**Kick-off: solder wire drawing machine**

Small and mid-sized solder makers extrude wire at 1.3 mm and sell it at 0.8 mm and finer. They want one floor-standing machine that does the drawing in between. We plan 40 machines a year.

**Performance**
- 1.3 mm to 0.8 mm in one pass, and 0.8 mm to 0.3 mm in two more.
- At least 60 kg/h of 0.8 mm leaded wire while running.
- The wire runs wet, in the soap emulsion that customers already use, at about 40 °C. None may reach the floor.
- Finished wire goes into the customers' open drums, 450 mm across and 320 mm high, standing on the floor.
- The machine stops by itself when the wire breaks and when a set length is reached.

**Site**
- Footprint within 2.6 × 1.5 m. Air ducts hang at 1.9 m, and the machine must clear them with every cover open.
- Under 1,000 kg filled, for customers' lifts and upper floors.
- Supply: 380 V three-phase with neutral, 50 Hz, 20 A fuse.
- Customers stock one spare motor: 5.5 kW, 1,450 rpm, foot-mounted, IEC 132S (feet 216 × 140 mm, shaft 38 mm). Use it.

**Operators**
- Nobody may be able to reach running parts.
- Dies are changed without tools.
- The cover over the drawing space stays open by itself and doesn't drop on hands.

**Cost**
Build cost should stay below €25,000. Don't plan tooling that 40 machines a year can't repay.

**Who makes it**
We are a general machine builder with welding, machining, sheet metal, painting and assembly. Within an hour's drive we have foundries, forges, hardeners, platers, moulders, extruders, spring makers, gear cutters, rubber cutters and grinding shops, plus the usual catalogue suppliers.

Please come back with a layout, the numbers behind it, and a plain list of what falls short.

## Design

**What the wire asks for**

1. **Stretch and speed.** Going from 1.3 to 0.8 mm lengthens the wire (1.3/0.8)² = 2.64 times. Going from 0.8 to 0.3 mm in two passes needs 2.67 times each, so one layout serves both with other dies. At 8.4 g/cm³, 60 kg/h is 237 m/min. I aim at 300 m/min, about 75 kg/h, so that threading stops don't eat the output.

2. **Many gentle dies.** I assume that solder breaks near 60 MPa, so 0.8 mm wire carries about 30 N. Six dies at 18 % would do the stretch, but the ideal drawing stress is then ln 1.18 = 17 % of the wire's strength before friction. At 4.5 % a die it is 4 %. I take twenty such dies and a finishing die at 9 %: 1.045²⁰ × 1.09 = 2.63. Design loads are 15 N a die and 30 N at the last, both estimates.

**Twenty speeds from two shafts**

3. **Stepped cones.** Twenty separately driven wheels would break the cost aim. Two equal cones, 393.7 mm apart, have twenty steps from 53.9 to 98 mm, each 3.2 % larger than the last. The dies lengthen the wire faster than the steps speed up, so it slips everywhere and never goes tight. The price is wear: the left cone's first step runs 1.09/1.07 × (1.045/1.032)¹⁹ × 1.045 = 1.35 times as fast as its wire. The cones are therefore hardened 42CrMo4, profile-ground and hard chromed.

4. **Small dies.** Common 25 mm die cases need a pitch of about 26.5 mm. Carbide dies 12 × 10 mm fit at 13.5 mm. The larger pitch adds 20 × 13 = 260 mm to the depth, which would be 1,550 mm against 1,500. Only the finishing die, outside the tank, has a 25 × 15 case. The small dies slide into open seats in a channel that rises 5° with the cones' tops, and the wire's pull keeps them home.

5. **One motor, toothed ratios.** Three SPZ belts (100 to 160 mm) turn the left cone at 906 rpm. Duplex chains go on to the right cone, the capstan and the traction wheel. Separate motors and inverters cost more. A belt to the capstan would creep a percent or two, and the last step has only 1.09/1.07, or 1.9 %, of slip to spare. With 19:25 teeth the 138 mm capstan runs at 689 rpm, or 299 m/min, 7 % faster than the last step.

6. **Power.** Twenty dies × 15 N × 3.5 m/s mean step speed is 1.05 kW, and the capstan adds 0.15 kW. The customers' 5.5 kW motor is far larger than the wire needs.

**Cones that stand out from a wall**

7. **Spindles.** Both cones overhang, so that wire can be wrapped from the front. One iron housing, bored in one holding, carries both C45 shafts on 6207 bearings. With 300 N in the upper wires and as much below, 600 N acts 204 mm ahead of the front bearing's middle. That gives 122 N·m, and about 30 MPa in the 34.4 mm relief beside it.

8. **Frame.** A 12 mm front wall carries die channel, capstan, traction wheel and coiler; the rear, side and top plates are 4 mm. Making those 12 mm too would add 3.6 m² × 8 mm of steel, 226 kg, and pass 1,000 kg.

**Emulsion on the dies, not on the floor**

9. **Tank and circuit.** The return wires run through a bath, and eleven 4 mm jets play on the dies and their wires. The finishing die has its own jet. A pump draws from a reservoir filled with 62 litres, which a 1 kW heater warms. O-rings and gaskets close the tank's back, and a gasketed apron closes its front. The apron comes off to draw the cones forward.

10. **Lid.** A welded stainless lid hinges at the back and opens 111°. A damped gas spring carries most of its weight. A guard lock holds it shut until the cones stand still.

**Soft wire into a drum**

11. **Take-up.** The traction wheel runs 0.7 % faster than the capstan and feeds the wire down a turning curved tube. The round belt's ratio, 26:76, gives 248 rpm, so each turn lays 299/248 = 1.21 m, a coil of about 385 mm at any speed.

12. **Stops.** A hanging feeler watches the incoming wire. Only finished wire turns the guide roller: if it lags the capstan by a tenth, the wire has broken. Its two magnets give a pulse every π × 35.7/2 = 56 mm, which counts the length.

**Making forty a year**

- Frame, tank, reservoir and cabinet: laser-cut, folded and welded sheet, with sawn tube in the frame. No dedicated tools.
- Spindle housing: cast from foam patterns, which need no core boxes or draft, then milled and bored.
- Wheel hubs: one sand casting for capstan and traction wheel, each with a hardened steel ring shrunk on.
- Shafts, caps, quills and pulleys: turned; the bearing seats of shafts and quills ground.
- Die channel: milled from 75 × 50 flat bar.
- Large sheets are too big to tumble. Their edges must be broken by hand before paint.
- Bought: motor, pump, dies, bearings, seals, chains, sprockets, belts, rubber wheel, gas spring, valves, hoses and controls.

**Assembly**

1. Weld the frame and tank, bore the seats in line, leak-test and paint.
2. Lower the 584 × 405 mm housing through the 608 × 426 mm top hatch; bolt and dowel it.
3. Fit shafts, bearings, seal caps, slingers and cones.
4. Fit the pressure lever, capstan and traction wheel.
5. Fit motor, belts, chains and oilers.
6. Fit die channel, dies, spray bar and wire guides.
7. Fit coiler, reservoir, pump and hoses.
8. Fit and wire cabinet and console.
9. Hang apron, lid, doors and covers.

**Against the brief**

- 1.3 to 0.8 mm in one pass, 0.3 mm in two more: met by ratio; pulls to be tested.
- 60 kg/h: met, about 75 at full speed.
- Emulsion at 40 °C: missed at the design loads. The heater only warms. Without losses, 1.2 kW would heat 62 litres by 17 K an hour, and there is no cooler. It needs a thermostat-controlled one for 1.2 kW plus the pump's heat.
- No emulsion on the floor: missed. The tank's seals are to be tested, and nothing catches drips under the finishing die, outside the tank. A tray under die and capstan must drain them back to the reservoir, and the guard must lead into it what the capstan throws off.
- Drum: met. The coil is about 385 mm in a 450 mm drum, and the tube's mouth passes about 375 mm above the floor, over the 320 mm rim.
- Stops on break and length: to be tested.
- Footprint: met, 2,315 × 1,290 mm against 2,600 × 1,500.
- Ducts: met, 1,675 mm at the top of the lid's swing, under ducts at 1,900.
- Mass: not shown for the complete machine. As drawn it is by estimate 838 kg and 62 kg of emulsion, 900 kg filled; to be weighed. That leaves 100 kg for the guard, tray and cooler still to come, whose masses must be worked out before release.
- Supply: met while drawing, which needs only about a quarter of the motor's power. With the motor at its rated current and the service socket loaded, the worst phase would take at least 11.4 + 1 + 6 = 18.4 A, and the inverter's input current, which can exceed the motor's, may push it past 20 A. The inverter's torque limit must therefore be set to half the motor's rated torque, twice what drawing needs. If motor and inverter together reach 80 % efficiency and a power factor of 0.65, the input is 2,750 W/(1.73 × 380 V × 0.8 × 0.65) = 8 A, and the worst phase takes 8 + 1 + 6 = 15 A. The cooler must go on the phase that feeds neither heater nor socket.
- Spare motor: met. The motor plate is drilled for its 216 × 140 mm feet, and the pulley bored for its 38 mm shaft.
- No reach to running parts: missed. Cones, belts and chains are enclosed, but capstan, nip and coiler with its belt run open so that wire can be threaded, and the cones can be jogged with the lid open. A guard, locked like the lid, must enclose capstan, nip, coiler and belt, and a safety relay, not the controller alone, must cut the drive while either is open. For threading, the cones are then turned by hand, with a ratchet on an end bolt, which is slower and has to be tried.
- Dies without tools: missed. The first seven lie under the spray nozzle and need tweezers. The spray bar must sit higher, so that fingers reach under it; how high is to be tried. The finishing die waits until the pump is off and the bath has sunk.
- Lid: to be tested. It should hold from 25° up; below that it closes with about 5 N at its edge.
- €25,000: not costed. The single drive motor, the folded plate and the shared wheel hub serve it. Parts and hours must be added up before release.
- Tooling: not shown to repay. The wheel hubs' sand pattern serves 80 castings a year; its price is still to be asked.

**Open points**

- The model below still lacks the guard with both locks wired to a safety relay, the drip tray, the cooler and the higher spray bar. All four hold up its release, and their mass and cost come on top.
- The inverter's input current at its torque limit is to be measured on the first machine. It must stay below 20 − 1 − 6 = 13 A.

design.py (build123d, millimetres) builds the pieces and their assembly, and ends with product, the parts list, where each made piece names the folder of its shop programs. Its other words: bodies: what moves as one, the first standing still; joins: how the copies of a body hold; joints: a tree, each at 0 in the pose drawn; stops: copies that meet at the end of a range; loops: pins that close a linkage; couples: gears, screws, belts and cables; order: each copy with the way it comes from, and how far; show: about six seconds of the product at work; yearly: how many are made in a year; spec: the ratings, loads, sizes and flows of such a product; drives: what moves each axis; tools: tool points with their payload; harnesses: wires and cables with their ends, holds and runs, cut to length; fills: oil, gas, sand, potting or vacuum in a vessel, not drawn. Part 1 of 10:

FILE: design.py
"""Wet slip-type drawing machine for solder wire: two finely stepped cones, twenty-one dies, finishing capstan, traction wheel and drum coiler."""

import math

from build123d import *


# x runs from the body's left edge, y backward from its front face, z up from the floor.
UP, DOWN, LEFT, RIGHT, FRONT, BACK = (0, 0, 1), (0, 0, -1), (-1, 0, 0), (1, 0, 0), (0, -1, 0), (0, 1, 0)
CLEAR = {4: 4.5, 5: 5.5, 6: 6.6, 8: 9, 10: 11, 12: 13.5, 16: 17.5}  # clearance holes, ISO 273
COUNTERBORE = {6: 11, 8: 14}
PITCH = {4: 0.7, 5: 0.8, 6: 1, 8: 1.25, 10: 1.5, 12: 1.75, 16: 2}
CORE = {4: 3.3, 5: 4.2, 6: 5, 8: 6.8, 10: 8.5, 12: 10.2, 16: 14}  # tap drills
G12, G34, G1 = 20.955, 26.441, 33.249  # pipe threads, ISO 228
PIPE_PITCH = {G12: 1.814, G34: 1.814, G1: 2.309}

# Frame
BODY_L, HEAD_X, BODY_D = 1345, 1800, 720
SILL_Z, STEP_Z, TOP_Z = 80, 720, 1140
WALL, SKIN, SKIN_R, STRAP_T = 12, 4, 6, 5  # front wall, other plates, their bends, bent brackets
REAR_Y = BODY_D - SKIN
TUBE_W, TUBE_D, TUBE_T, TUBE_R = 80, 40, 4, 6
VENT_D, VENT_AT = 3, 240  # lets the hot air out of a tube as it is welded shut
LIFT_BAR, LIFT_X, LIFT_Y = (60, 25), (200, 1280), 240  # lifting eyes, each side of the centre of mass
LEG_W = SKIN + TUBE_W
LEG_X = (SKIN + TUBE_W / 2, BODY_L - SKIN - TUBE_W / 2)
LEG_Y = (WALL + TUBE_D / 2, REAR_Y - TUBE_D / 2)
BAY_Y0, BAY_Y1 = WALL + TUBE_D, REAR_Y - TUBE_D
FOOT_L, FOOT_W, FOOT_T, FOOT_TOE, ANCHOR_AT = 115, 145, 10, 60, (42, 68)  # the anchor hole lies inboard of the leg, and behind it
LEVELLER_AT, LEVELLER_L, LEVELLER_NUT, ANCHOR_ACCESS = 45, 35, 6, 30  # a levelling screw M12 behind each leg; the front anchors are drilled and tightened through the base pan
DECK_Z, DECK_T, PAN_Z, PAN_T, PARTITION_X = 700, 5, SILL_Z + TUBE_R, 3, 626
BULKHEAD_X, BULKHEAD_T, HAND_HOLE, BELT_SLOT = 880, 8, (1230, 1540, 760, 945), (160, 44)
LEVER_HOLE = (1430, 1560, 975, 1110)  # a second hand hole, behind the pressure lever
KERB_W, KERB_H, KERB_T, KERB_Y, SHIELD_TOP, SHIELD_Y1, SHIELD_SCREWS_Y = 194, 15, 3, 474, 1046, 620, (545, 605)  # keep chain oil from the belts
DECK_DRAIN, BOTTLE_D, BOTTLE_H, BOTTLE_NECK = (930, 120), 90, 190, 14  # spent chain oil and what passes a shaft seal show in a bottle behind the doors
SHELF_L, SHELF_Z, SHELF_T, SHELF_R, GUSSET_L, GUSSET_Z = 315, 104, 4, 12, 110, 208
REAR_WINDOW, REAR_WINDOWS = (740, 350), [(575, 895), (1380, 930)]
MOTOR_WINDOW, MOTOR_WINDOW_AT = (520, 430), (355, 390)
COVER_T, COVER_LAP, COVER_SCREW_OUT = 2, 22, 10
HATCH, HATCH_Y, HATCH_T, HATCH_SIDE_LAP = (608, 426), 253, 3, 10  # a hoist lowers the spindle housing through the top plate
CABLE_HOLE, CONDUIT_D, CONDUIT_T, THIN_CABLE, MOTOR_CABLE, FAN_CABLE, SWITCH_LOOM, CLIP_FOOT, FLOOR_CLIP_X = 25, 35, 2.5, 7, 11, 5, 10, 3.5, 1460
MAINS_CABLE, SENSOR_LOOM, CONSOLE_LOOM, CLIP_PITCH, SMALL_GLAND, LARGE_GLAND, LOOM_GLAND, GLAND_PITCH, GLAND_GRIP = 12.6, 8, 15, 140, 12, 20, 25, 1.5, 6
SENSOR_HOLE, PUMP_HOLE, HEATER_HOLE, PEDAL_HOLE, POWER_HOLES = (45, 1100), (155, 125), (650, 595), (230, 115), [(230, 200), (230, 595)]  # y and z
HEAD_HOLE, SOCKET_HOLES, SIGNAL_HOLES = (1402, 300), [(1385, 690), (1165, 110)], [(1640, 225), (1380, 140)]  # x and y

# Doors and louvred panel
DOOR_T, DOOR_GAP, DOOR_DEPTH = 1.5, 2, 11.5
DOOR_X0, DOOR_X1, DOOR_Z0, DOOR_Z1 = 682, 1262, 170, 634
DOOR_W, DOOR_H, DOOR_Z = (DOOR_X1 - DOOR_X0 - 3 * DOOR_GAP) / 2, DOOR_Z1 - DOOR_Z0 - 2 * DOOR_GAP, (DOOR_Z0 + DOOR_Z1) / 2
DOOR_X = (DOOR_X0 + DOOR_GAP + DOOR_W / 2, DOOR_X1 - DOOR_GAP - DOOR_W / 2)
HINGE, HINGE_T, HINGE_HOLES, HINGE_Z = 40, 5, 25, (DOOR_Z - 136, DOOR_Z + 136)
LATCH_X, LATCH_W, LATCH_H, LATCH_AXIS = 1014, 28, 92, 28
CATCH_X, CATCH_Y, CATCH_HOLES = (925, 1019), 28, 30
DOOR_JOINT_X, DOOR_POST, DOOR_POST_Y, DOOR_TAB, DOOR_TAB_Z = (DOOR_X0 + DOOR_X1) / 2, (30, 6), WALL + TUBE_R, (22, 60), DOOR_Z - 40
LATCH_REACH, LATCH_CRANK_AT, LATCH_CAM_Y = 55, 22, DOOR_DEPTH + 0.2
PANEL_X0, PANEL_X1, PANEL_Z1 = 80, 630, 602
PANEL_W, PANEL_H = PANEL_X1 - PANEL_X0 - 2 * DOOR_GAP, PANEL_Z1 - DOOR_Z0 - DOOR_GAP
PANEL_X, PANEL_Z = (PANEL_X0 + PANEL_X1) / 2, DOOR_Z0 + PANEL_H / 2
LOUVRE_L, LOUVRE_W, LOUVRE_H, LOUVRE_PITCH, LOUVRES, LOUVRE_SPAN, LOUVRE_Z = 100, 20, 7, 31, 10, 252, 246
LOCK_SPAN, LOCK_Z, LOCK_D, LOCK_FLATS = 382, 577, 19, 16
LOCK_HOLE, LOCK_HOLE_FLATS = LOCK_D + 0.3, LOCK_FLATS + 0.3
PANEL_STOP, PANEL_STOP_SPAN = (40, 16), 220

# Tank and lid
TANK_X0, TANK_X1, TANK_Z0, TANK_Z1, TANK_T, TANK_R = 165, 915, 850, 1180, 6, 8
TANK_X, TANK_W, FLOOR_Z = (TANK_X0 + TANK_X1) / 2, TANK_X1 - TANK_X0, TANK_Z0 + TANK_T
KNEE_Y, MOUTH_Y, SLOPE = -345, -490, 54
FLANGE_T, FLANGE_W, FLANGE_Z1, GASKET_T, GASKET_SQUEEZE, GASKET_SIDE, GASKET_SILL = 10, 36, 962, 3, 0.5, 30, 24
APRON_T, APRON_LIP, GASKET_FITTED, APRON_SEAT_Y = 3, 52, GASKET_T - GASKET_SQUEEZE, MOUTH_Y - FLANGE_T
APRON_Y = APRON_SEAT_Y - GASKET_FITTED - APRON_T
APRON_SPAN, APRON_ROW, APRON_SCREW_Z, APRON_RISE = 715, 11, 862, 44
APRON_ROW_X = [TANK_X + APRON_SPAN * (k / (APRON_ROW - 1) - 0.5) for k in range(APRON_ROW)]
APRON_SCREWS = [(x, APRON_SCREW_Z) for x in APRON_ROW_X] + [(TANK_X + s * APRON_SPAN / 2, APRON_SCREW_Z + k * APRON_RISE) for s in (-1, 1) for k in (1, 2)]
RIM_W, RIM_T, RIM_DROP, RAIL_W = 30, 4, 6, 45
LID_AXIS_Y, LID_AXIS_Z, LID_OPEN = -32, 1190, 111
LID_T, LID_H, LID_RETURN, LID_SLOPE_L = 1.5, 22, 20, 211
LID_LIP, LIP_SLANT = 18, 20  # the front lip leans in and ends level with the apron's top, so that no steel edge passes another
TRIM_L, TRIM_T, TRIM_GRIP, TRIM_FIN = 740, 1.5, 8, 11  # rubber covers the lip's edge, and its fin keeps spray and run-off behind the apron
STAY_L, STAY_STROKE, STAY_TUBE, STAY_ROD, STAY_EYE, STAY_NECK = 340, 100, (28, 290), 10, (8.1, 16, 10), 20  # the pulling gas spring, drawn in; its eyes' bore, outside and width
STAY_ARM, STAY_ANGLE, STAY_ANCHOR = 60, 115, (372, 1165)  # it bears 12.6 of the shut lid's 14.8 N m, and from 25 degrees on draws the lid to its buffers
STAY_LUG_T, STAY_LUG_R, STAY_LUG_L, STAY_LUG_END, STAY_PIN_L = 3, 14, 80, 8, 12
LID_HEM, LIP_GAP = 12, 4  # the rear lip, and the side lips' ends at the knee, clear the brake's tools
KNUCKLE_D, KNUCKLE_BORE, KNUCKLE_L, KNUCKLE_X, BLOCK_W, BLOCK_FOOT, BLOCK_SCREWS_Y = 16, 8.2, 30, 253, 16, 5, (16.5, 26)
HANDLE_SPAN, HANDLE_AT = 88, 165
REST_SPAN, REST_Y, REST_W, REST_T, REST_AT, REST_FOOT, BUFFER_D, BUFFER_H = 690, 45, 50, 8, 240, 80, 25, 20
LID_SWITCH_Y, LID_SWITCH_Z, LID_SWITCH, SWITCH_HOLES = -222, 1150, (120, 40, 20), [(-50, 5), (50, 5)]  # guard lock
TONGUE_AT, TONGUE_BASE, TONGUE, TONGUE_HOLES, TONGUE_SLOT = (LID_SWITCH_Y - LID_AXIS_Y, 0), (50, 14, 8), (16, 36, 3), [(-18, 0), (18, 0)], (26, 20, 6)

# Cones and their spindles; lengths along a spindle are y
CONE_X0, CONE_Z = 337, 961
STEPS, STEP_RISE, STEP_PITCH, LAST_STEP_D = 20, 1.032, 13.5, 98
STEP_D = [round(LAST_STEP_D / STEP_RISE ** (STEPS - 1 - k), 1) for k in range(STEPS)]
CONE_Y0, STEP_Y0, CONE_Y1, CONE_RIM_D = -35, -42, -317, 104
STEP_LAND, STEP_DIP, STEP_FLANK = 5, 0.4, 2.5  # the wire runs on a narrow land, in a shallow dip that keeps it from walking down the cone
STEP_Y = [STEP_Y0 - k * STEP_PITCH - STEP_FLANK - STEP_LAND / 2 for k in range(STEPS)]
RECESS_D, RECESS_Y = 76, -262
NOSE_D, NOSE_Y, LAND_Y, CONE_KEY_L, CONE_KEY_Y = 30, -175, -75, 50, -225  # keyed shaft 30
SEAT_OVER, SLIDE_UNDER, SPACER_PLAY, RELIEF_W, RELIEF_DEPTH = 0.01, 0.02, 0.1, 2, 0.3  # k5 under bearings, g6 under hubs
CONE_SHAFT_D, WHEEL_SHAFT_D, CENTRE_DEPTH, CENTRE_MOUTH = 42, 36, {8: 22, 12: 28}, {8: 10, 12: 15}
B6207, B6206, B6003, B6001, B608 = (35, 72, 17), (30, 62, 16), (17, 35, 10), (12, 28, 8), (8, 22, 7)  # bore, outside, width
HOUSING_Y1, PAD_T, HOUSING_WALL, HOUSING_FOOT, BARREL_D, CORE_D = 417, 18, 16, 20, 96, 64
BOSS_L, BOSS_PROUD, FOOT_IN, FOOT_OUT, CAST_R, SPOT_FACE, WEEP, CAP_THREAD = 36, 8, 20, 95, 6, (28, 2), (6, 3), 24
HOUSING_Z0 = DECK_Z + DECK_T + PAD_T
HOUSING_BOLT_OUT, HOUSING_BOLT_Y, DOWEL_Y, PAD_W, PAD_OUT, BEARER_OUT = 75, (70, 360), 215, 135, 47.5, 102
DOWEL_D, DOWEL_L, DOWEL_IN, DOWEL_THREAD = 10, 40, 15, (6, 16)  # ISO 8735: a screw in its end pulls it
CONE_BEARING_Y, QUILL_BEARING_Y, FLOAT = (20, 395), (4, 397), 0.2
CONE_FLOAT, SPIGOT_GAP = 0.5, 3  # the rear bearing locates a cone shaft; the front one floats, clear of the seal cap whatever the plates measure
CAP_D, CAP_Y, CAP_PCD, CAP_SINK = 120, -26, 90, 9.5
REAR_CAP_T, REAR_CAP_BORE, REAR_CAP_SINK = 13, 46, 8  # the screw heads stay 5 from the chain's pins
SCREW_SEAL = (8.2, 12, 1)  # DIN 7603, under the screws that pass through the tank's back
SEAL, SLINGER_D, SLINGER_T = (45, 62, 8), 68, 4
CAP_GROOVE, SLEEVE_GROOVE = (104, 114, 3.1), (38.2, 2.7)  # for O-rings 104 x 4, which goes round the screw holes, and 35 x 2
HUB_Y, HUB_L, HUB_KEY_L, WASHER_T = (440, 480), 40, 32, 6
TAIL_Y, HUB_KEY_Y = HUB_Y[1] + HUB_L, [y + HUB_L / 2 - 1 for y in HUB_Y]

# Drive
CHAIN_PITCH, ROLLER_D, ROW_PITCH, INNER_W, CHAIN_W, PLATE_H, TOOTH_W, TOOTH_TIP, SPROCKET_HUB_D = 12.7, 8.51, 13.92, 7.75, 31, 11.8, 7, 2.5, 60  # ISO 606 08B-2
CONE_CHAIN, CAPSTAN_CHAIN, TRACTION_CHAIN = (20, 20, 82), (19, 25, 88), (20, 19, 96)  # driving teeth, driven teeth, links
MOTOR_PULLEY_D, CONE_PULLEY_D, BELT_CENTRES, GROOVE_PITCH, GROOVE_ANGLE = 100, 160, 595, 12, 38  # SPZ 1600
MOTOR_Z = CONE_Z - BELT_CENTRES
MOTOR_PLATE, MOTOR_PLATE_Y, JACK_SPAN, JACK_L, MOTOR_BAR = (390, 300, 12), 321, (340, 240), 130, (60, 20)
IDLER_TEETH, IDLER_HUB_D, IDLER_CORE_D, IDLER_CORE_L, IDLER_POST_D = 15, 44, 20, ROW_PITCH + TOOTH_W + 2, 26
TAKE_UP, TAKE_UP_T, TAKE_UP_W, TAKE_UP_SCREWS = 80, 8, 44, [(-26, -32), (-26, 32)]  # an idler's travel takes up 26 to 31 of chain: two links and more
T_NUT, T_SLOT = (18, 7, 11.7, 14), 12  # DIN 508 for M10: head, its height, neck, height in all
PULLEY_HUB_D, PULLEY_HOLES = 70, (22, 94, 6)  # the large pulley is lightened by holes: size, circle, number
COUNTER_D, COUNTER_L, COUNTER_GAP, COUNTER_NUT, COUNTER_LUG_W, COUNTER_LUG_AT = 12, 45, 1, (17, 4), 26, 20  # sensor M12: counts a sprocket's teeth, 21.7 mm of wire each
OILER_D, OILER_H, G14, BRUSH_H, BRUSH_NUT, BRUSH_DIP = 52, 62, 13.157, 50, 14, 3  # the bristles reach between the plates, and wipe the rollers
OILER_W, OILER_WEB, OILER_WEB_H, OILER_SLOT, HANGER_T, HANGER_SCREWS_Z = 30, 40, 68, (41, 36), 6, (1084, 1104)  # the slot's middle and length set a brush 6 up or down

# Dies and spray bar
DIE_D, DIE_L, FINISH_DIE_D, FINISH_DIE_L = 12, 10, 25, 15  # carbide die 12 x 10 between the cones, die case 25 x 15 for the finishing die
DIE_STRETCH, FINISH_STRETCH = 1.045, 1.09  # a die lengthens the wire more than the speed rises, so each step slips: 1.3 to 0.8 in one pass
DIE_PLATE_W, DIE_PLATE_T, DIE_PLATE_Y, DIE_PLATE_Z0 = 176, 12, -TANK_T - GASKET_FITTED, 900
HOLDER_Y0, HOLDER_Z, HOLDER_TILT, HOLDER_L, HOLDER_W = DIE_PLATE_Y - DIE_PLATE_T, 985, 5, 294, 75  # the channel rises with the cones' tops
HOLDER_SOLE, HOLDER_FLOOR, LOW_RAIL, DIE_RAIL = -42, -21, (6, -8), (12, 3)  # heights from the line of the dies; each rail's width and top
BACKING_T, WIRE_SLOT, WIRE_SLOT_FLOOR, HOLDER_DRAIN, HOLDER_DRAIN_AT = 5, 4, -3, 6, (-13, -10)
HOLDER_SCREWS, HOLDER_SINK, HOLDER_THREAD = [(x, 954) for x in (-26, 0, 26)], (11, 6.5), 14
END_T, END_SCREW_Z, END_THREAD = 4, -28, 15
SPRAY_X, SPRAY_Y, SPRAY_Z, SPRAY_D, SPRAY_L, SPRAY_T = 546, -42, 1027, 40, 254, 2
DIE_PLATE_Z1, SPRAY_END_T, SPRAY_PLUG = SPRAY_Z + SPRAY_D / 2, 10, (20, 1.5)  # a plug in each end lets the bar be rodded out
NOZZLE_W, NOZZLE_H, NOZZLE_R, NOZZLE_Y = 90, 30, 4, -130
FEED_BORE, FEED_PIPE_D, FEED_PIPE_Y, FEED_CLEAR, FEED_SET_SCREW, SPRAY_PORT = 12, 20, SPRAY_Y + 15, 24, (5, 10), 10
THROAT_D, THROAT_L, SPRAY_JET, NOZZLE_JETS = 4.6, 4, 4, [(x, z) for x in (-20, 20) for z in (-8, 6)]  # the throat passes 13 l/min to eleven jets, and the finishing jet takes 2.3 more
WIRE_Y = -60  # plane of the wire from the finishing die onward
LEDGE_L, LEDGE_W, LEDGE_T = 38, 36, 10
FINISH_L, FINISH_W, FINISH_SCREW_AT = 35, 22, 29
FINISH_SOLE, FINISH_TAIL, FINISH_CRADLE, FINISH_LUG = -22, -16, -9, 4  # heights from the wire
FINISH_ENTRY, DIE_SEAL_D, DIE_SEAL_T, DIE_SEAL_FITTED = 16, 24, 3, 2
JET_X, JET_Y, JET_Z, JET_TIP_Y, JET_D, JET_BORE, JET_HOLE, JET_HEX = 880, -53, 968, -59, 14, 9, 2, (22, 8)  # floods the finishing die, whatever the bath's level
JET_THREAD, JET_THREAD_Y, JET_NUT, JET_SEAL, JET_TAIL_D = (16, 1.5), (8, 22), (24, 8), (16.2, 22, 1.5), 12.5
TANK_PULLEY_D, TANK_PULLEY_R, TURN_X, TURN_Z = 44, 20, 865, 905
FEELER_X, FEELER_Z, FEELER_L, FLAG_L, FEELER_W, FEELER_T, FEELER_OFF = 82, 1077, 70, 126, 16, 5, 1.7
FEELER_REST, FEELER_LIFT, FEELER_STOP, PIVOT_BORE, PIVOT_L = 3, 8, 25, 6.1, 10  # it hangs near plumb, so that 0.3 N in the wire swings it over
FEELER_PIN, PIN_PRESS, PULLEY_SPACER_D, PULLEY_SPACER_L = (5, 12), 0.03, 12, FEELER_OFF + FEELER_T
ENTRY_AT, ENTRY_D, ENTRY_R = (22, 1082), 100, 45
INLET_X0, INLET_Y0, INLET_Z1 = ENTRY_AT[0] - ENTRY_D / 2 - 1.5, -76, 1092
INLET_Y, INLET_Y1, INLET_Z0, INLET_SCREWS = STEP_Y[0] + B608[2] / 2 + 2 * PULLEY_SPACER_L, -2, 960, [(-12, 978), (-12, 1070)]
SENSOR_X, SENSOR_Z, SENSOR_W, SENSOR_H, SENSOR_T, SENSOR_HOLES = 136, 963, 40, 30, 15, [(-10, 8), (10, 8)]

# Capstan, traction wheel and pressure lever
CAPSTAN_D, CAPSTAN_Z, TRACTION_D, TRACTION_Z = 138, 877, 132, 960
WHEEL_Y0, WHEEL_Y1, WHEEL_BOSS_Y, WHEEL_HUB_D = -36, -88, -80, 106
HUB_SINK = 2.24 * 8  # countersink for ISO 10642 M8
WHEEL_WEB_Y, WHEEL_DISH, SHRINK, HUB_LEAD = -72, (94, 86, 58, 52), 0.08, 10
QUILL_D, QUILL_BORE, QUILL_PCD, QUILL_THREAD, WHEEL_KEY_Y, WHEEL_SPACER_D = 90, 56, 76, 13, -57, 39
QUILL_FLANGE_D, QUILL_FLANGE_PCD, QUILL_FLANGE_T = (160, 136), (130, 114), 12  # behind the capstan, behind the traction wheel
QUILL_FLANGE_BORE, QUILL_FLANGE_RECESS = 41, 54
ROLLER_X, ROLLER_Z, GUIDE_D, GUIDE_R, GUIDE_W, POST_D, POST_THREAD, ROLLER_POST = 1403, 1066, 46, 20.5, 13, 16, 14, (8.5, 22)
ROLLER_MAGNET, MAGNET_POCKET, MAGNET_PCD = (5, 3), 5.1, 32  # two in the guide roller's back: 56.1 mm of finished 0.8 wire each
ROLLER_SENSOR_L, ROLLER_SENSOR_GAP, ROLLER_SENSOR_R, ROLLER_SENSOR_ANGLE = 80, 2, 18, -40
QUILL_CIRCLIP, GUIDE_CIRCLIP = (65, 2, 7.3, 5.5, 2.5, 8.1), (23, 1, 4.2, 2.5, 2, 5.1)  # DIN 472: groove, thickness, lugs, width, plier holes, gap
LEVER_X, LEVER_Y, LEVER_Z, LEVER_L, LEVER_D, GRIP_L, GRIP_D, LEVER_LIFT = 1592, -29, 1066, 343, 18, 65, 14, 30
LEVER_SHAFT_D, LEVER_HEAD_D, LEVER_SPIGOT, BUSH_D, BUSH_Y0, BUSH_Y1, BUSH_FLANGE = 20, 30, 12, 26, -16, 14, 30
CRANK_T, CRANK_W, CRANK_L, STOP_BLOCK, STOP_AT, LEVER_PLAY, LEVER_END_PLAY = 20, 32, 60, 25, 48, 0.08, 0.6  # they bear 250 N on the grip
LEVER_MAGNET = (16, 20)  # holds the lifted lever with 8.6 N m, twice what its weight asks
PRESS_D, PRESS_HUB_D, PRESS_W, PRESS_ANGLE, LUG_W, LUG_T = 120, 84, 40, 13.5, 40, 10

# Coiler
CORD_D, CORD_Y, CORD_Z, CORD_DRIVE_R, CORD_WHEEL_R, CORD_CORNERS_X = 5, -24, 695, 26, 76, (1350, 1475)
COILER_D, COILER_T, COILER_HUB_Z, COILER_CAP_D, COILER_CAP_T, COILER_CAP_PCD = 158, 14, 656, 60, 3, 48
COILER_BORE, COILER_THROAT = 30, 14
COILER_TOP = CORD_Z + COILER_T / 2
SPINDLE_D, SPINDLE_BORE, SPINDLE_MOUTH, SPINDLE_TOP, SLEEVE_D = 20, 10, 16, 900, 27
BRACKET_Z, BRACKET_H, BRACKET_L, BRACKET_T, BRACKET_HOLES, CLAMP_W, CLAMP_T, CLAMP_HOLES, CLAMP_SINK = 808, 30, 130, 10, 102, 64, 20, 46, (11, 6)
FLYER_D, FLYER_T, FLYER_TOP, FLYER_STRAIGHT, FLYER_R, FLYER_ANGLE, FLYER_TAIL = 18, 1.5, 674, 45, 380, 34, 40
SPOUT_BORE, SPOUT_L, SPOUT_RIM = 10, 10, 3
IDLER_PLATE_T, IDLER_SCREWS = 4, [(x, z) for x in (1445, 1497) for z in (741, 771)]

# Lubricant
RES_X0, RES_X1, RES_Y0, RES_Y1, RES_Z1, RES_T, RES_LIP = -SHELF_L, -5, 180, 704, 552, 3, 24
PUMP_X, PUMP_Y, PUMP_H, PUMP_PORT, PUMP_GLAND = -335, 72, 63, 52, (144, 50, 64)
PUMP_Z = SHELF_Z + PUMP_H
PUMP_FEET = [(x, y) for x in (120, 200) for y in (-50, 50)]  # IEC 63 feet
ELBOW_RISE, ELBOW_SHOULDER, SUCTION_Y, SOCKET_L, SOCKET_OUT = 17, 20, 300, 36, 3
SUCTION_HOSE, FEED_HOSE, JET_HOSE, RETURN_HOSE = (19, 26), (16, 22), (12, 18), (25, 32)  # bore, outside
HEATER_AT, RES_DRAIN_AT, RETURN_AT = (-130, 137), (-240, 132), (-100, 300)  # the heater lies under the lowest level that the pump can draw down to
SOCKET_D, SOCKET_PLAY = {G34: 35, G1: 42}, 0.3
BAFFLE_X, BAFFLE_L, BAFFLE_H, GAUGE_AT, GAUGE_SEAL = -165, 370, 380, (-240, 300), (10.2, 16, 1.5)  # the gauge's window spans the running and the resting level
OVERFLOW_Y, OVERFLOW_Z, DRAIN_X, DRAIN_Y, DRAIN_D, NIPPLE_L, NIPPLE_THREAD = -109, 940, 240, -390, 20, 36, 16  # the running bath stands at 955 to 960, over the finishing die's mouth
FEED_HOLE, UNION_D, UNION_COLLAR, UNION_OUT = (330, 1075), 20, 28, 8
TAIL_D, TAIL_L, TAIL_GROOVES, TAIL_GROOVE_W = 16.6, 33, (12, 18, 24), 2  # stretches the 16 hose by 4 %
TEE_SHOULDER, TEE_REACH = 14, 44  # parts the emulsion between the spray bar and the finishing jet

# Console
CON_X, CON_W, CON_H, CON_D, CON_Z0, CON_BAR, CON_FACE_T, CON_T = 1332, 448, 308, 180, 1157, 20, 4, 2
CON_BAR_T, CON_BAR_R = 1.5, 2
CON_Z, CON_PANEL_Y = CON_Z0 + CON_H / 2, CON_BAR - CON_T
CON_SCREWS = [(x, y) for x in (-195, 0, 195) for y in (-124, 124)]
HMI_W, HMI_H, HMI_CUT, HMI_VIEW, HMI_UP = 204, 148, (192, 138), (154, 88), 27
HMI_DEPTH, HMI_SCREWS = 32, [(-60, 0), (60, 0)]
BUTTON_X, BUTTON_Y, BUTTON_HOLE, POT_HOLE = 145, (59, -15, -89), 22.3, 10  # 22 hole
OUTLET, OUTLET_T, OUTLET_Y, OUTLET_Z, OUTLET_HOLES = 86, 14, 75, 1388, 60

# Electrical cabinet
CAB_X1, CAB_Y0, CAB_T, CAB_FRAME_T, CAB_BORDER, CAB_DOOR_DEPTH = 1680, 200, 2, 3, 20, 17
CAB_Y, CAB_Z, CAB_W, CAB_H = (CAB_Y0 + REAR_Y) / 2, (SILL_Z + STEP_Z) / 2, REAR_Y - CAB_Y0, STEP_Z - SILL_Z
CAB_DOOR_H, SEAL_T, SEAL_W, SEAL_IN, SEAL_SQUEEZE = CAB_H - 6, 5, 6, 6, 1.4  # the frame presses into the seal
BOND_ON_CABINET, BOND_ON_DOOR, BOND_STUD_L, BOND_FLANGE, RING_T, LOCK_WASHER_T = (1650, 170), (260, 320), 12, (12, 2), 1, 0.7
BOND_ON_RESERVOIR, BOND_ON_FRAME = (-40, 300), (25, 300)
CAB_HINGE_D, CAB_KNUCKLE_L, CAB_PIN_D, CAB_HINGE_Z, CAB_LOCK_Y = 12, 28, 6, (180, 620), 670
FAN_X, FAN_Z, FAN_HOLES, GUARD, GUARD_T = 1518, (222, 549), 105, 130, 10
GUARD_RINGS, GUARD_SLOT, INNER_GUARD_T = (54, 44, 34, 24), 6, 0.8
GLAND_AT, ISOLATOR_AT = (1388, 150), (1600, 650)
PLATE_X, PLATE_T, PLATE_Y, PLATE_W, PLATE_Z, PLATE_HOLES, STANDOFF_D = BODY_L + 13, 4, 472, 430, (115, 698), (400, 540), 16
INVERTER, INVERTER_HOLES, INVERTER_AT, DIN_L, DIN_HOLES = (150, 232, 232), (130, 218), (345, 480), 190, 176  # over 120 of free air above and below the inverter
DIN_AT = [(575, 455), (575, 298), (575, 611), (353, 165), (575, 165)]
GEAR = {  # rail, place along it, width, height, depth, terminals a side
    "Q1": (0, -49, 54, 85, 70, 3), "Q2": (0, 11, 54, 85, 70, 3), "F1": (0, 51, 18, 85, 70, 2), "F2": (0, 71, 18, 85, 70, 2),
    "K1": (1, -66, 45, 85, 98, 5), "K2": (1, -11, 45, 58, 74, 5), "K3": (1, 35, 45, 58, 74, 5), "K4": (1, 70, 22.5, 90, 96, 4),
    "A1": (2, -25, 110, 90, 76, 18), "G1": (2, 68, 40, 90, 96, 4), "X2": (3, -7, 31.2, 48, 43, 6), "X1": (4, 29.6, 105.4, 42, 43, 17), "X0": (4, -48, 41, 42, 43, 5),
}
DUCT_W, DUCT_H, DUCT_L, DUCT_SLOT, DUCT_PITCH, DUCT_BARB, TRUNK_Y, DUCT_Z = 25, 80, 180, 15, 20, 0.5, 463.5, (218, 378, 532, 690)
TRUNK_L, TRUNK_Z, EARTH_AT = DUCT_Z[-1] - DUCT_Z[0] + DUCT_W, (DUCT_Z[0] + DUCT_Z[-1]) / 2, (TRUNK_Y, 100)
PEDAL_AT, PEDAL_TURN, PEDAL_L, PEDAL_W, PEDAL_H, PEDAL_CABLE_AT = (452, -272), -42, 165, 105, 58, (650, 186)
PEDAL_PIVOT = (-60, 25)


# ---------------------------------------------------------------- Geometry that follows from the sizes

def sin(degrees):
    return math.sin(math.radians(degrees))


def cos(degrees):
    return math.cos(math.radians(degrees))


def tan(degrees):
    return math.tan(math.radians(degrees))


def circle_of(pcd, count, start=0, centre=(0, 0)):
    return [(centre[0] + pcd / 2 * cos(start + 360 * k / count), centre[1] + pcd / 2 * sin(start + 360 * k / count)) for k in range(count)]


def corners(width, height, centre=(0, 0)):
    return [(centre[0] + i * width / 2, centre[1] + j * height / 2) for i in (-1, 1) for j in (-1, 1)]


def cover_screws(window, centre=(0, 0)):
    return [(centre[0] + i * (window[0] / 2 - 30), centre[1] + j * (window[1] / 2 + COVER_SCREW_OUT)) for i in (-1, 0, 1) for j in (-1, 1)]


def down_slope(knee, along, above=0):
    """A point of the tank's sloping front, as (y, z)."""
    return knee[0] - along * cos(SLOPE) - above * sin(SLOPE), knee[1] - along * sin(SLOPE) + above * cos(SLOPE)


def pitch_radius(teeth):
    return CHAIN_PITCH / 2 / sin(180 / teeth)


def chain_span(n1, n2, links):
    """Distance between the axes, slant of the runs, and length of a run in pitches."""
    slant = 0
    for _ in range(8):
        run = (links - n1 * (0.5 + slant / 180) - n2 * (0.5 - slant / 180)) / 2
        slant = math.degrees(math.atan2(pitch_radius(n1) - pitch_radius(n2), run * CHAIN_PITCH))
    return run * CHAIN_PITCH / cos(slant), slant, run


def chain_stage(chain, driver, z):
    """From the driving shaft (x, z, turn): the driven shaft at height z, the chain's heading, and its first pin's phase."""
    centres, slant, run = chain_span(*chain)
    heading = math.degrees(math.asin((driver[1] - z) / centres))
    phase = (90 - slant - driver[2] + heading) * chain[0] / 360 % 1
    turn = (heading + 90 - slant - (phase - run) * 360 / chain[1]) % (360 / chain[1])
    return (driver[0] + centres * cos(heading), z, turn), heading, phase


def tangent(centre, radius, point, side):
    """Where a line from the point touches the circle."""
    dx, dy = point[0] - centre[0], point[1] - centre[1]
    angle = math.degrees(math.atan2(dy, dx) + side * math.acos(radius / math.hypot(dx, dy)))
    return centre[0] + radius * cos(angle), centre[1] + radius * sin(angle)


class Deflector:
    """A pulley that fills a corner of a wire's or belt's path, on a mitred post that stands on a plate."""

    def __init__(self, before, corner, after, radius, plate, seat):
        corner = Vector(corner)
        u, v = (Vector(before) - corner).normalized(), (Vector(after) - corner).normalized()
        half, middle, axis = u.get_angle(v) / 2, (u + v).normalized(), u.cross(v).normalized()
        self.axis = axis if axis.dot(plate.z_dir) > 0 else -axis
        self.sense = -round(axis.dot(self.axis))
        self.centre = corner + middle * (radius / sin(half))
        self.arc = (corner + u * (radius / tan(half)), self.centre - middle * radius, corner + v * (radius / tan(half)))
        self.mitre = self.axis.get_angle(plate.z_dir)
        self.post = (self.centre - plate.origin).dot(plate.z_dir) / cos(self.mitre) - seat
        self.place = Plane(self.centre, plate.z_dir - self.axis * cos(self.mitre), self.axis).location


LEFT_CONE = (CONE_X0, CONE_Z, 0)
RIGHT_CONE, CONE_HEADING, CONE_PHASE = chain_stage(CONE_CHAIN, LEFT_CONE, CONE_Z)
CAPSTAN, CAPSTAN_HEADING, CAPSTAN_PHASE = chain_stage(CAPSTAN_CHAIN, RIGHT_CONE, CAPSTAN_Z)
TRACTION, TRACTION_HEADING, TRACTION_PHASE = chain_stage(TRACTION_CHAIN, CAPSTAN, TRACTION_Z)
CONES, QUILLS = (LEFT_CONE, RIGHT_CONE), (CAPSTAN, TRACTION)
CONE_SPAN, DIE_X = RIGHT_CONE[0] - CONE_X0, (CONE_X0 + RIGHT_CONE[0]) / 2
CHAIN_Y = [y + (ROW_PITCH + TOOTH_W) / 2 for y in HUB_Y]
COUNTER_Y, COUNTER_R = HUB_Y[0] + TOOTH_W / 2, pitch_radius(TRACTION_CHAIN[0]) + TOOTH_TIP + COUNTER_GAP


def chain_idler(chain, driver, heading, phase):
    """The idler (x, z, turn) that meshes from below with the middle of a new chain's upper, slack run."""
    _, slant, run = chain_span(*chain)
    pins = (2 * run + chain[1] * (0.5 - slant / 180) - phase) % 1 + run // 2
    lean, along, out = heading + slant, pins * CHAIN_PITCH, pitch_radius(chain[0]) - pitch_radius(IDLER_TEETH)
    return driver[0] + along * cos(lean) + out * sin(lean), driver[1] - along * sin(lean) + out * cos(lean), lean - 90


CHAIN_IDLERS = [chain_idler(CONE_CHAIN, LEFT_CONE, CONE_HEADING, CONE_PHASE), chain_idler(CAPSTAN_CHAIN, RIGHT_CONE, CAPSTAN_HEADING, CAPSTAN_PHASE),
                chain_idler(TRACTION_CHAIN, CAPSTAN, TRACTION_HEADING, TRACTION_PHASE)]
TAKE_UPS = [Plane((x, HOUSING_Y1, z), RIGHT, BACK).location * Rot(0, 0, turn) * way  # the last plate hangs down over the hand hole
            for (x, z, turn), way in zip(CHAIN_IDLERS, (Location(), Location(), Pos(TAKE_UP, 0, 0) * Rot(0, 0, 180)))]
TAKE_UP_HOLES = [(p.X, p.Z) for plate in TAKE_UPS for screw in TAKE_UP_SCREWS for p in [(plate * Pos(*screw, 0)).position]]
DIES = [(y, CONE_Z + d / 2 + 0.4) for y, d in zip(STEP_Y, STEP_D)]  # each on its step's upper tangent
HOLDER = Pos(DIE_X, HOLDER_Y0, HOLDER_Z) * Rot(-HOLDER_TILT, 0, 0)
DIE_SEATS = [tuple((HOLDER.inverse() * Pos(DIE_X, *die)).position)[1:] for die in DIES]  # along the channel, and above its line
DIE_MOUTH_X, FEED_AT = HOLDER_W / 2 - BACKING_T - DIE_L, (DIE_X, SPRAY_Z)
DIE_PLATE_SCREWS = corners(144, 66, (DIE_X, 951))
FINISH_Z, FINISH_SEAT = CAPSTAN_Z + CAPSTAN_D / 2, DIE_SEAL_FITTED + FINISH_DIE_L
JET_AIM = Vector(TANK_X1 - JET_X, JET_Z - FINISH_Z, WIRE_Y - JET_Y).normalized()  # at the wire as it enters the finishing die, with z along the jet's body
FLANGE_SCREWS = [p for quill, pcd in zip(QUILLS, QUILL_FLANGE_PCD) for p in circle_of(pcd, 3, 90, quill)]
ROLLER_SENSOR_AT = (ROLLER_X + ROLLER_SENSOR_R * cos(ROLLER_SENSOR_ANGLE), ROLLER_Z + ROLLER_SENSOR_R * sin(ROLLER_SENSOR_ANGLE))
PRESS_X, PRESS_Z = TRACTION[0] + (TRACTION_D + PRESS_D) / 2 * cos(PRESS_ANGLE), TRACTION_Z + (TRACTION_D + PRESS_D) / 2 * sin(PRESS_ANGLE)
COILER_X, COILER_CAP_SCREWS = TRACTION[0] + TRACTION_D / 2, circle_of(COILER_CAP_PCD, 4, start=20)
LID_KNEE = (KNEE_Y - LID_AXIS_Y, TANK_Z1 - LID_AXIS_Z)
STAY_PIN_AT = (STAY_ARM * cos(STAY_ANGLE), STAY_ARM * sin(STAY_ANGLE))  # from the hinge axis, with the lid shut
HINGE_SCREWS = [(x + side * HINGE_HOLES / 2, z + k * HINGE_HOLES / 2) for x, side in ((DOOR_X0, -1), (DOOR_X1, 1)) for z in HINGE_Z for k in (-1, 1)]
LEAF_SCREWS = [(x + side * HINGE_HOLES / 2, z + k * HINGE_HOLES / 2) for x, side in ((DOOR_X0, 1), (DOOR_X1, -1)) for z in HINGE_Z for k in (-1, 1)]
DUCT_AT = [(TRUNK_Y + s * (DUCT_W + DUCT_L) / 2, z) for s, levels in ((1, DUCT_Z), (-1, DUCT_Z[:1])) for z in levels]
CONSOLE_HOLES = [(CON_X, CON_D / 2), SIGNAL_HOLES[1], SOCKET_HOLES[1]]
HATCH_AT = (TANK_X, HATCH_Y)
RES_X, RES_Y = (RES_X0 + RES_X1) / 2, (RES_Y0 + RES_Y1) / 2
RES_SCREWS = corners(250, RES_Y1 - RES_Y0 - 32, (RES_X, RES_Y))

CORD_ON_DRIVE = [(p[0], CORD_Y, p[1]) for x, side in zip(CORD_CORNERS_X, (-1, 1)) for p in [tangent(TRACTION, CORD_DRIVE_R, (x, CORD_Z), side)]]
CORD_ON_WHEEL = [(*tangent((COILER_X, WIRE_Y), CORD_WHEEL_R, (x, CORD_Y), side), CORD_Z) for x, side in zip(CORD_CORNERS_X, (1, -1))]
IDLERS = [Deflector(a, (x, CORD_Y, CORD_Z), b, GUIDE_R, Plane.XZ.offset(IDLER_PLATE_T), B608[2] / 2) for a, x, b in zip(CORD_ON_DRIVE, CORD_CORNERS_X, CORD_ON_WHEEL)]
LEAVES_CONE = tangent(RIGHT_CONE, LAST_STEP_D / 2, (TURN_X, TURN_Z), 1)
WIRE_BACK = [(LEAVES_CONE[0], STEP_Y[-1], LEAVES_CONE[1]), (TURN_X, STEP_Y[-1], TURN_Z), (TURN_X, WIRE_Y, FINISH_Z), (TANK_X1, WIRE_Y, FINISH_Z)]  # last step to finishing die
TURNS = [Deflector(*WIRE_BACK[k:k + 3], TANK_PULLEY_R, Plane.XY.offset(FLOOR_Z), B608[2] / 2) for k in (0, 1)]
FEELER_PIN_AT, FEELER_WINDOW_AT = [(FEELER_X + r * sin(FEELER_REST + FEELER_LIFT / 2), FEELER_Z - r * cos(FEELER_REST + FEELER_LIFT / 2)) for r in (FEELER_STOP, FEELER_L)]


# ---------------------------------------------------------------- Sketches and features that many pieces share

def at(point, z=UP, x=None):
    """A place: its origin, and the way its z points."""
    return Plane(point, x or (BACK if abs(z[0]) == 1 else RIGHT), z).location


def front_plane(y=0):
    """Sketches in x and z; extrudes toward the front."""
    return Plane.XZ.offset(-y)


def side_plane(x=0):
    """Sketches in y and z; extrudes to the right."""
    return Plane.YZ.offset(x)


def outline(points, plane=Plane.XY):
    """A closed outline; a third number rounds that corner, or chamfers it if it is negative."""
    with BuildSketch(plane) as sketch:
        with BuildLine():
            Polyline(*[p[:2] for p in points], close=True)
        make_face()
        for p in points:
            if len(p) > 2:
                (fillet if p[2] > 0 else chamfer)(sketch.vertices().sort_by_distance((p[0], p[1], 0))[0], abs(p[2]))
    return sketch.sketch


def oblong(u0, u1, v0, v1, plane=Plane.XY, radius=0):
    return outline([(u, v, radius) if radius else (u, v) for u, v in ((u0, v0), (u1, v0), (u1, v1), (u0, v1))], plane)


def centred(width, height, plane=Plane.XY, radius=0, centre=(0, 0)):
    return oblong(centre[0] - width / 2, centre[0] + width / 2, centre[1] - height / 2, centre[1] + height / 2, plane, radius)


def half_section(points):
    """Half the section of a turned piece, from (diameter, z) corners."""
    return outline([(p[0] / 2, *p[1:]) for p in points], Plane.XZ)


def folded(points, thickness, radius, plane):
    """The section of a bent sheet: one face follows the points, and the metal lies to their left."""
    ways = [(Vector(b) - Vector(a)).normalized() for a, b in zip(points, points[1:])]
    near, far = [], []
    for p, u, v in zip(points, ways[:1] + ways, ways + ways[-1:]):
        q = Vector(p) + Vector(-u.Y - v.Y, u.X + v.X) * (thickness / (1 + u.dot(v)))
        turn = u.cross(v).Z
        radii = [(), ()] if abs(turn) < 1e-6 else [(radius + thickness,), (radius,)][::1 if turn > 0 else -1]
        near.append((*p, *radii[0]))
        far.append((q.X, q.Y, *radii[1]))
    return outline(near + far[::-1], plane)


def box_section(width, height, wall, radius, plane=Plane.XY):
    with BuildSketch(plane) as sketch:
        RectangleRounded(width, height, radius)
        RectangleRounded(width - 2 * wall, height - 2 * wall, radius - wall, mode=Mode.SUBTRACT)
    return sketch.sketch


def drill(points, way, d, depth):
    """Holes that start at the points and go that way. Tapped holes are drawn at the thread's size."""
    with Locations(*[at(p, way) for p in points]):
        Cylinder(d / 2, depth, align=(Align.CENTER, Align.CENTER, Align.MIN), mode=Mode.SUBTRACT)


def tap(points, way, d, depth):
    """Blind threads; the tap drill runs on by three pitches."""
    drill(points, way, d, depth)
    drill(points, way, CORE[d], depth + 3 * PITCH[d])


def threaded_centre(z, way, d):
    """A shaft's centre hole, DIN 332 form D."""
    tap([(0, 0, z)], way, d, CENTRE_DEPTH[d])
    revolve(half_section([(0, z), (CENTRE_MOUTH[d], z), (0, z + way[2] * CENTRE_MOUTH[d] * cos(30))]), Axis.Z, mode=Mode.SUBTRACT)


def inside_corners(part):
    """The edges at which two faces meet in a hollow."""
    sides = {}
    for face in part.faces():
        for edge in face.edges():
            sides.setdefault(edge, []).append(face.normal_at(edge @ 0.5))
    across = {edge: normals[0] - normals[-1] for edge, normals in sides.items()}
    return [edge for edge, way in across.items() if way.length > 0.3 and part.is_inside(edge @ 0.5 + way * 0.2)]


def boss(points, way, d, height):
    with Locations(*[at(p, way) for p in points]):
        Cylinder(d / 2, height, align=(Align.CENTER, Align.CENTER, Align.MIN))


def on_z(points, z=0):
    return [(p[0], p[1], z) for p in points]


def on_y(points, y=0):
    return [(p[0], y, p[1]) for p in points]


def on_x(points, x=0):
    return [(x, p[0], p[1]) for p in points]


def hexagon(flats, z=0):
    return outline(circle_of(flats / cos(30), 6), Plane.XY.offset(z))


def tray(width, height, depth, thickness):
    """A sheet whose face lies on z = 0, with four edges folded down and notched corners."""
    bend = 2 * thickness
    for plane, span, length in ((Plane.XZ, width, height), (Plane.YZ, height, width)):
        extrude(folded([(span / 2, -depth), (span / 2, 0), (-span / 2, 0), (-span / 2, -depth)], thickness, thickness, plane), length / 2 - bend, both=True)


KEYS = {30: (8, 7, 4, 3.3), 35: (10, 8, 5, 3.3), 38: (10, 8, 5, 3.3)}  # DIN 6885: width, height, depths in the shaft and in the hub


def key_seat(d, length, z):
    width, _, depth, _ = KEYS[d]
    with BuildSketch(side_plane(d / 2 - depth)) as sketch:
        with Locations((0, z)):
            SlotOverall(length, width, rotation=90)
    return sketch.sketch


def keyed_bore(d, z):
    with BuildSketch(Plane.XY.offset(z)) as sketch:
        Circle(d / 2)
        Rectangle(d / 2 + KEYS[d][3], KEYS[d][0], align=(Align.MIN, Align.CENTER))
    return sketch.sketch


def cord_groove(pitch_r, rim_d, z):
    """Corners of a 60 degree groove for the round belt, with z rising."""
    apex = pitch_r - CORD_D - 0.05
    mouth, floor = (rim_d / 2 - apex) * tan(30), 2 * tan(30)
    return [(rim_d, z - mouth), (2 * apex + 4, z - floor), (2 * apex + 4, z + floor), (rim_d, z + mouth)]


def lock_hole(centre, turn=0):
    with BuildSketch() as sketch:
        with Locations(centre):
            Circle(LOCK_HOLE / 2)
            Rectangle(2 * LOCK_D, LOCK_HOLE_FLATS, rotation=turn, mode=Mode.INTERSECT)
    return sketch.sketch


def ring(bore, outside, length):
    with BuildPart() as piece:
        revolve(half_section([(bore, 0), (outside, 0), (outside, length), (bore, length)]), Axis.Z)
    return piece.part


def spacer(bore, outside, length):
    with BuildPart() as piece:
        revolve(half_section([(bore, 0), (outside, 0, -0.5), (outside, length, -0.5), (bore, length)]), Axis.Z)
    return piece.part


# ---------------------------------------------------------------- Frame

def wall_outline(plane):
    return outline([(0, FOOT_T), (LEG_W, FOOT_T), (LEG_W, SILL_Z), (BODY_L - LEG_W, SILL_Z), (BODY_L - LEG_W, FOOT_T), (BODY_L, FOOT_T), (BODY_L, STEP_Z, SKIN_R), (HEAD_X, STEP_Z, 3),
                    (HEAD_X, TOP_Z), (TANK_X0, TOP_Z), (TANK_X0, STEP_Z, SKIN_R), (0, STEP_Z, SKIN_R + SKIN), (0, GUSSET_Z), (-GUSSET_L, SHELF_Z + 3), (-GUSSET_L, SHELF_Z), (0, SHELF_Z)], plane)

def tank_wall_holes(y, depth):
    """What passes through both the tank's back and the front wall."""
    drill(on_y(CONES, y), BACK, B6207[1] + 1, depth)
    drill(on_y([p for cone in CONES for p in circle_of(CAP_PCD, 4, 45, cone)], y), BACK, CLEAR[8], depth)
    drill(on_y([FEED_AT], y), BACK, FEED_CLEAR, depth)
    drill([(JET_X, y, JET_Z)], BACK, JET_THREAD[0] + 1, depth)


def make_front_wall():
    with BuildPart() as wall:
        extrude(wall_outline(front_plane()), -WALL)
        extrude(oblong(PANEL_X0, PANEL_X1, DOOR_Z0, PANEL_Z1, front_plane()), -WALL, mode=Mode.SUBTRACT)
        extrude(oblong(DOOR_X0, DOOR_X1, DOOR_Z0, DOOR_Z1, front_plane()), -WALL, mode=Mode.SUBTRACT)
        tank_wall_holes(0, WALL)
        drill(on_y(QUILLS), BACK, QUILL_D, WALL)  # bored in line with the bulkhead's seats after welding, and masked against paint
        drill(on_y(FLANGE_SCREWS), BACK, 8, WALL)
        drill(on_y([*DIE_PLATE_SCREWS, (ROLLER_X, ROLLER_Z), *[(COILER_X + s * BRACKET_HOLES / 2, BRACKET_Z) for s in (-1, 1)]]), BACK, 8, WALL)
        drill(on_y(IDLER_SCREWS + HINGE_SCREWS), BACK, 5, WALL)
        drill([(LEVER_X, 0, LEVER_Z)], BACK, BUSH_D, WALL)
        drill(on_y([PEDAL_CABLE_AT]), BACK, SMALL_GLAND, WALL)
        drill(on_y([ROLLER_SENSOR_AT]), BACK, COUNTER_D, WALL)
    return wall.part


def make_rear_wall():
    with BuildPart() as wall:
        extrude(wall_outline(front_plane()), -SKIN)
        for window, centre in [(MOTOR_WINDOW, MOTOR_WINDOW_AT), *[(REAR_WINDOW, c) for c in REAR_WINDOWS]]:
            extrude(centred(*window, front_plane(), 10, centre), -SKIN, mode=Mode.SUBTRACT)
            drill(on_y(cover_screws(window, centre)), BACK, 4, SKIN)
    return wall.part


def make_left_side():
    with BuildPart() as side:
        extrude(folded([(TANK_X0, TOP_Z - SKIN), (TANK_X0, STEP_Z), (0, STEP_Z), (0, SILL_Z)], SKIN, SKIN_R, front_plane(REAR_Y)), REAR_Y - WALL)
        drill(on_x([FEED_HOLE], TANK_X0), RIGHT, UNION_D + SOCKET_PLAY, SKIN)
        drill(on_x([SENSOR_HOLE], TANK_X0), RIGHT, LARGE_GLAND, SKIN)
        drill(on_x([PUMP_HOLE, HEATER_HOLE]), RIGHT, SMALL_GLAND, SKIN)
    return side.part


def make_right_side():
    with BuildPart() as side:
        extrude(folded([(BODY_L, SILL_Z), (BODY_L, STEP_Z), (HEAD_X, STEP_Z), (HEAD_X, TOP_Z - SKIN)], SKIN, SKIN_R, front_plane(REAR_Y)), REAR_Y - WALL)
        drill(on_x([PEDAL_HOLE, *POWER_HOLES], BODY_L), LEFT, CABLE_HOLE, SKIN)  # cables into the cabinet
        for hole, d in ((HEAD_HOLE, LOOM_GLAND), (SIGNAL_HOLES[0], LARGE_GLAND), (SOCKET_HOLES[0], SMALL_GLAND)):
            drill([(*hole, STEP_Z)], UP, d, SKIN)  # glands keep chain oil out of the cabinet
    return side.part


def make_top_plate():
    with BuildPart() as top:
        extrude(oblong(TANK_X0, HEAD_X, WALL, REAR_Y), SKIN)
        drill(on_z(CONSOLE_HOLES), UP, CABLE_HOLE, SKIN)
        drill([(x, LIFT_Y, 0) for x in LIFT_X], UP, CLEAR[16], SKIN)
        extrude(centred(*HATCH, radius=10, centre=HATCH_AT), SKIN, mode=Mode.SUBTRACT)
        drill(on_z(cover_screws(HATCH, HATCH_AT)), UP, 4, SKIN)
    return top.part


def make_deck():
    with BuildPart() as deck:
        extrude(oblong(SKIN, BODY_L - SKIN, WALL, REAR_Y), DECK_T)
        extrude(centred(*BELT_SLOT, radius=10, centre=(CONE_X0, HUB_Y[1] + HUB_L / 2)), DECK_T, mode=Mode.SUBTRACT)
        drill(on_z([DECK_DRAIN]), UP, DRAIN_D, DECK_T)
    return deck.part


def round_belts(rear):
    """The kerb's outside in plan, from the left rear round the front of the belts."""
    return [(-KERB_W / 2, rear), (-KERB_W / 2, KERB_Y), (KERB_W / 2, KERB_Y), (KERB_W / 2, rear)]


def make_belt_kerb():  # welded tight round the belts' slot, so that the deck is a drip tray
    with BuildPart() as kerb:
        extrude(folded(round_belts(REAR_Y), KERB_T, KERB_T, Plane.XY), KERB_H)
        drill([(-KERB_W, y, KERB_H / 2) for y in SHIELD_SCREWS_Y], RIGHT, 4, 2 * KERB_W)
    return kerb.part


def make_belt_shield():  # stands between chains and belts, and drips off outside the kerb
    floor = DECK_Z + DECK_T
    with BuildPart() as shield:
        extrude(folded(round_belts(SHIELD_Y1)[::-1], COVER_T, 2 * KERB_T, Plane.XY), SHIELD_TOP - floor)
        drill([(-KERB_W, y, KERB_H / 2) for y in SHIELD_SCREWS_Y], RIGHT, CLEAR[4] + 0.5, 2 * KERB_W)
        extrude(centred(2 * KERB_W, 8 * KERB_T, centre=(0, KERB_Y)), KERB_H + 1, mode=Mode.SUBTRACT)  # it slides in over the kerb
        drill([(0, KERB_Y, CONE_Z - floor)], FRONT, SPROCKET_HUB_D + 8, COVER_T)
    return shield.part


def make_base_pan():
    with BuildPart() as pan:
        extrude(oblong(SKIN, BODY_L - SKIN, BAY_Y0, BAY_Y1), PAN_T)
        drill([(x + s * ANCHOR_AT[0], LEG_Y[0] + ANCHOR_AT[1], 0) for x, s in zip(LEG_X, (1, -1))], UP, ANCHOR_ACCESS, PAN_T)
    return pan.part


def make_partition():  # shuts the storage bay off from the belts
    low, sill, rail = PAN_Z + PAN_T, SILL_Z + TUBE_W, DECK_Z - TUBE_W
    with BuildPart() as partition:
        extrude(outline([(BAY_Y0, low), (BAY_Y1, low), (BAY_Y1, sill), (REAR_Y, sill), (REAR_Y, rail), (BAY_Y1, rail), (BAY_Y1, DECK_Z), (BAY_Y0, DECK_Z),
                         (BAY_Y0, rail), (WALL, rail), (WALL, sill), (BAY_Y0, sill)], side_plane()), PAN_T)
        drill(on_x(POWER_HOLES), RIGHT, CABLE_HOLE, PAN_T)
    return partition.part
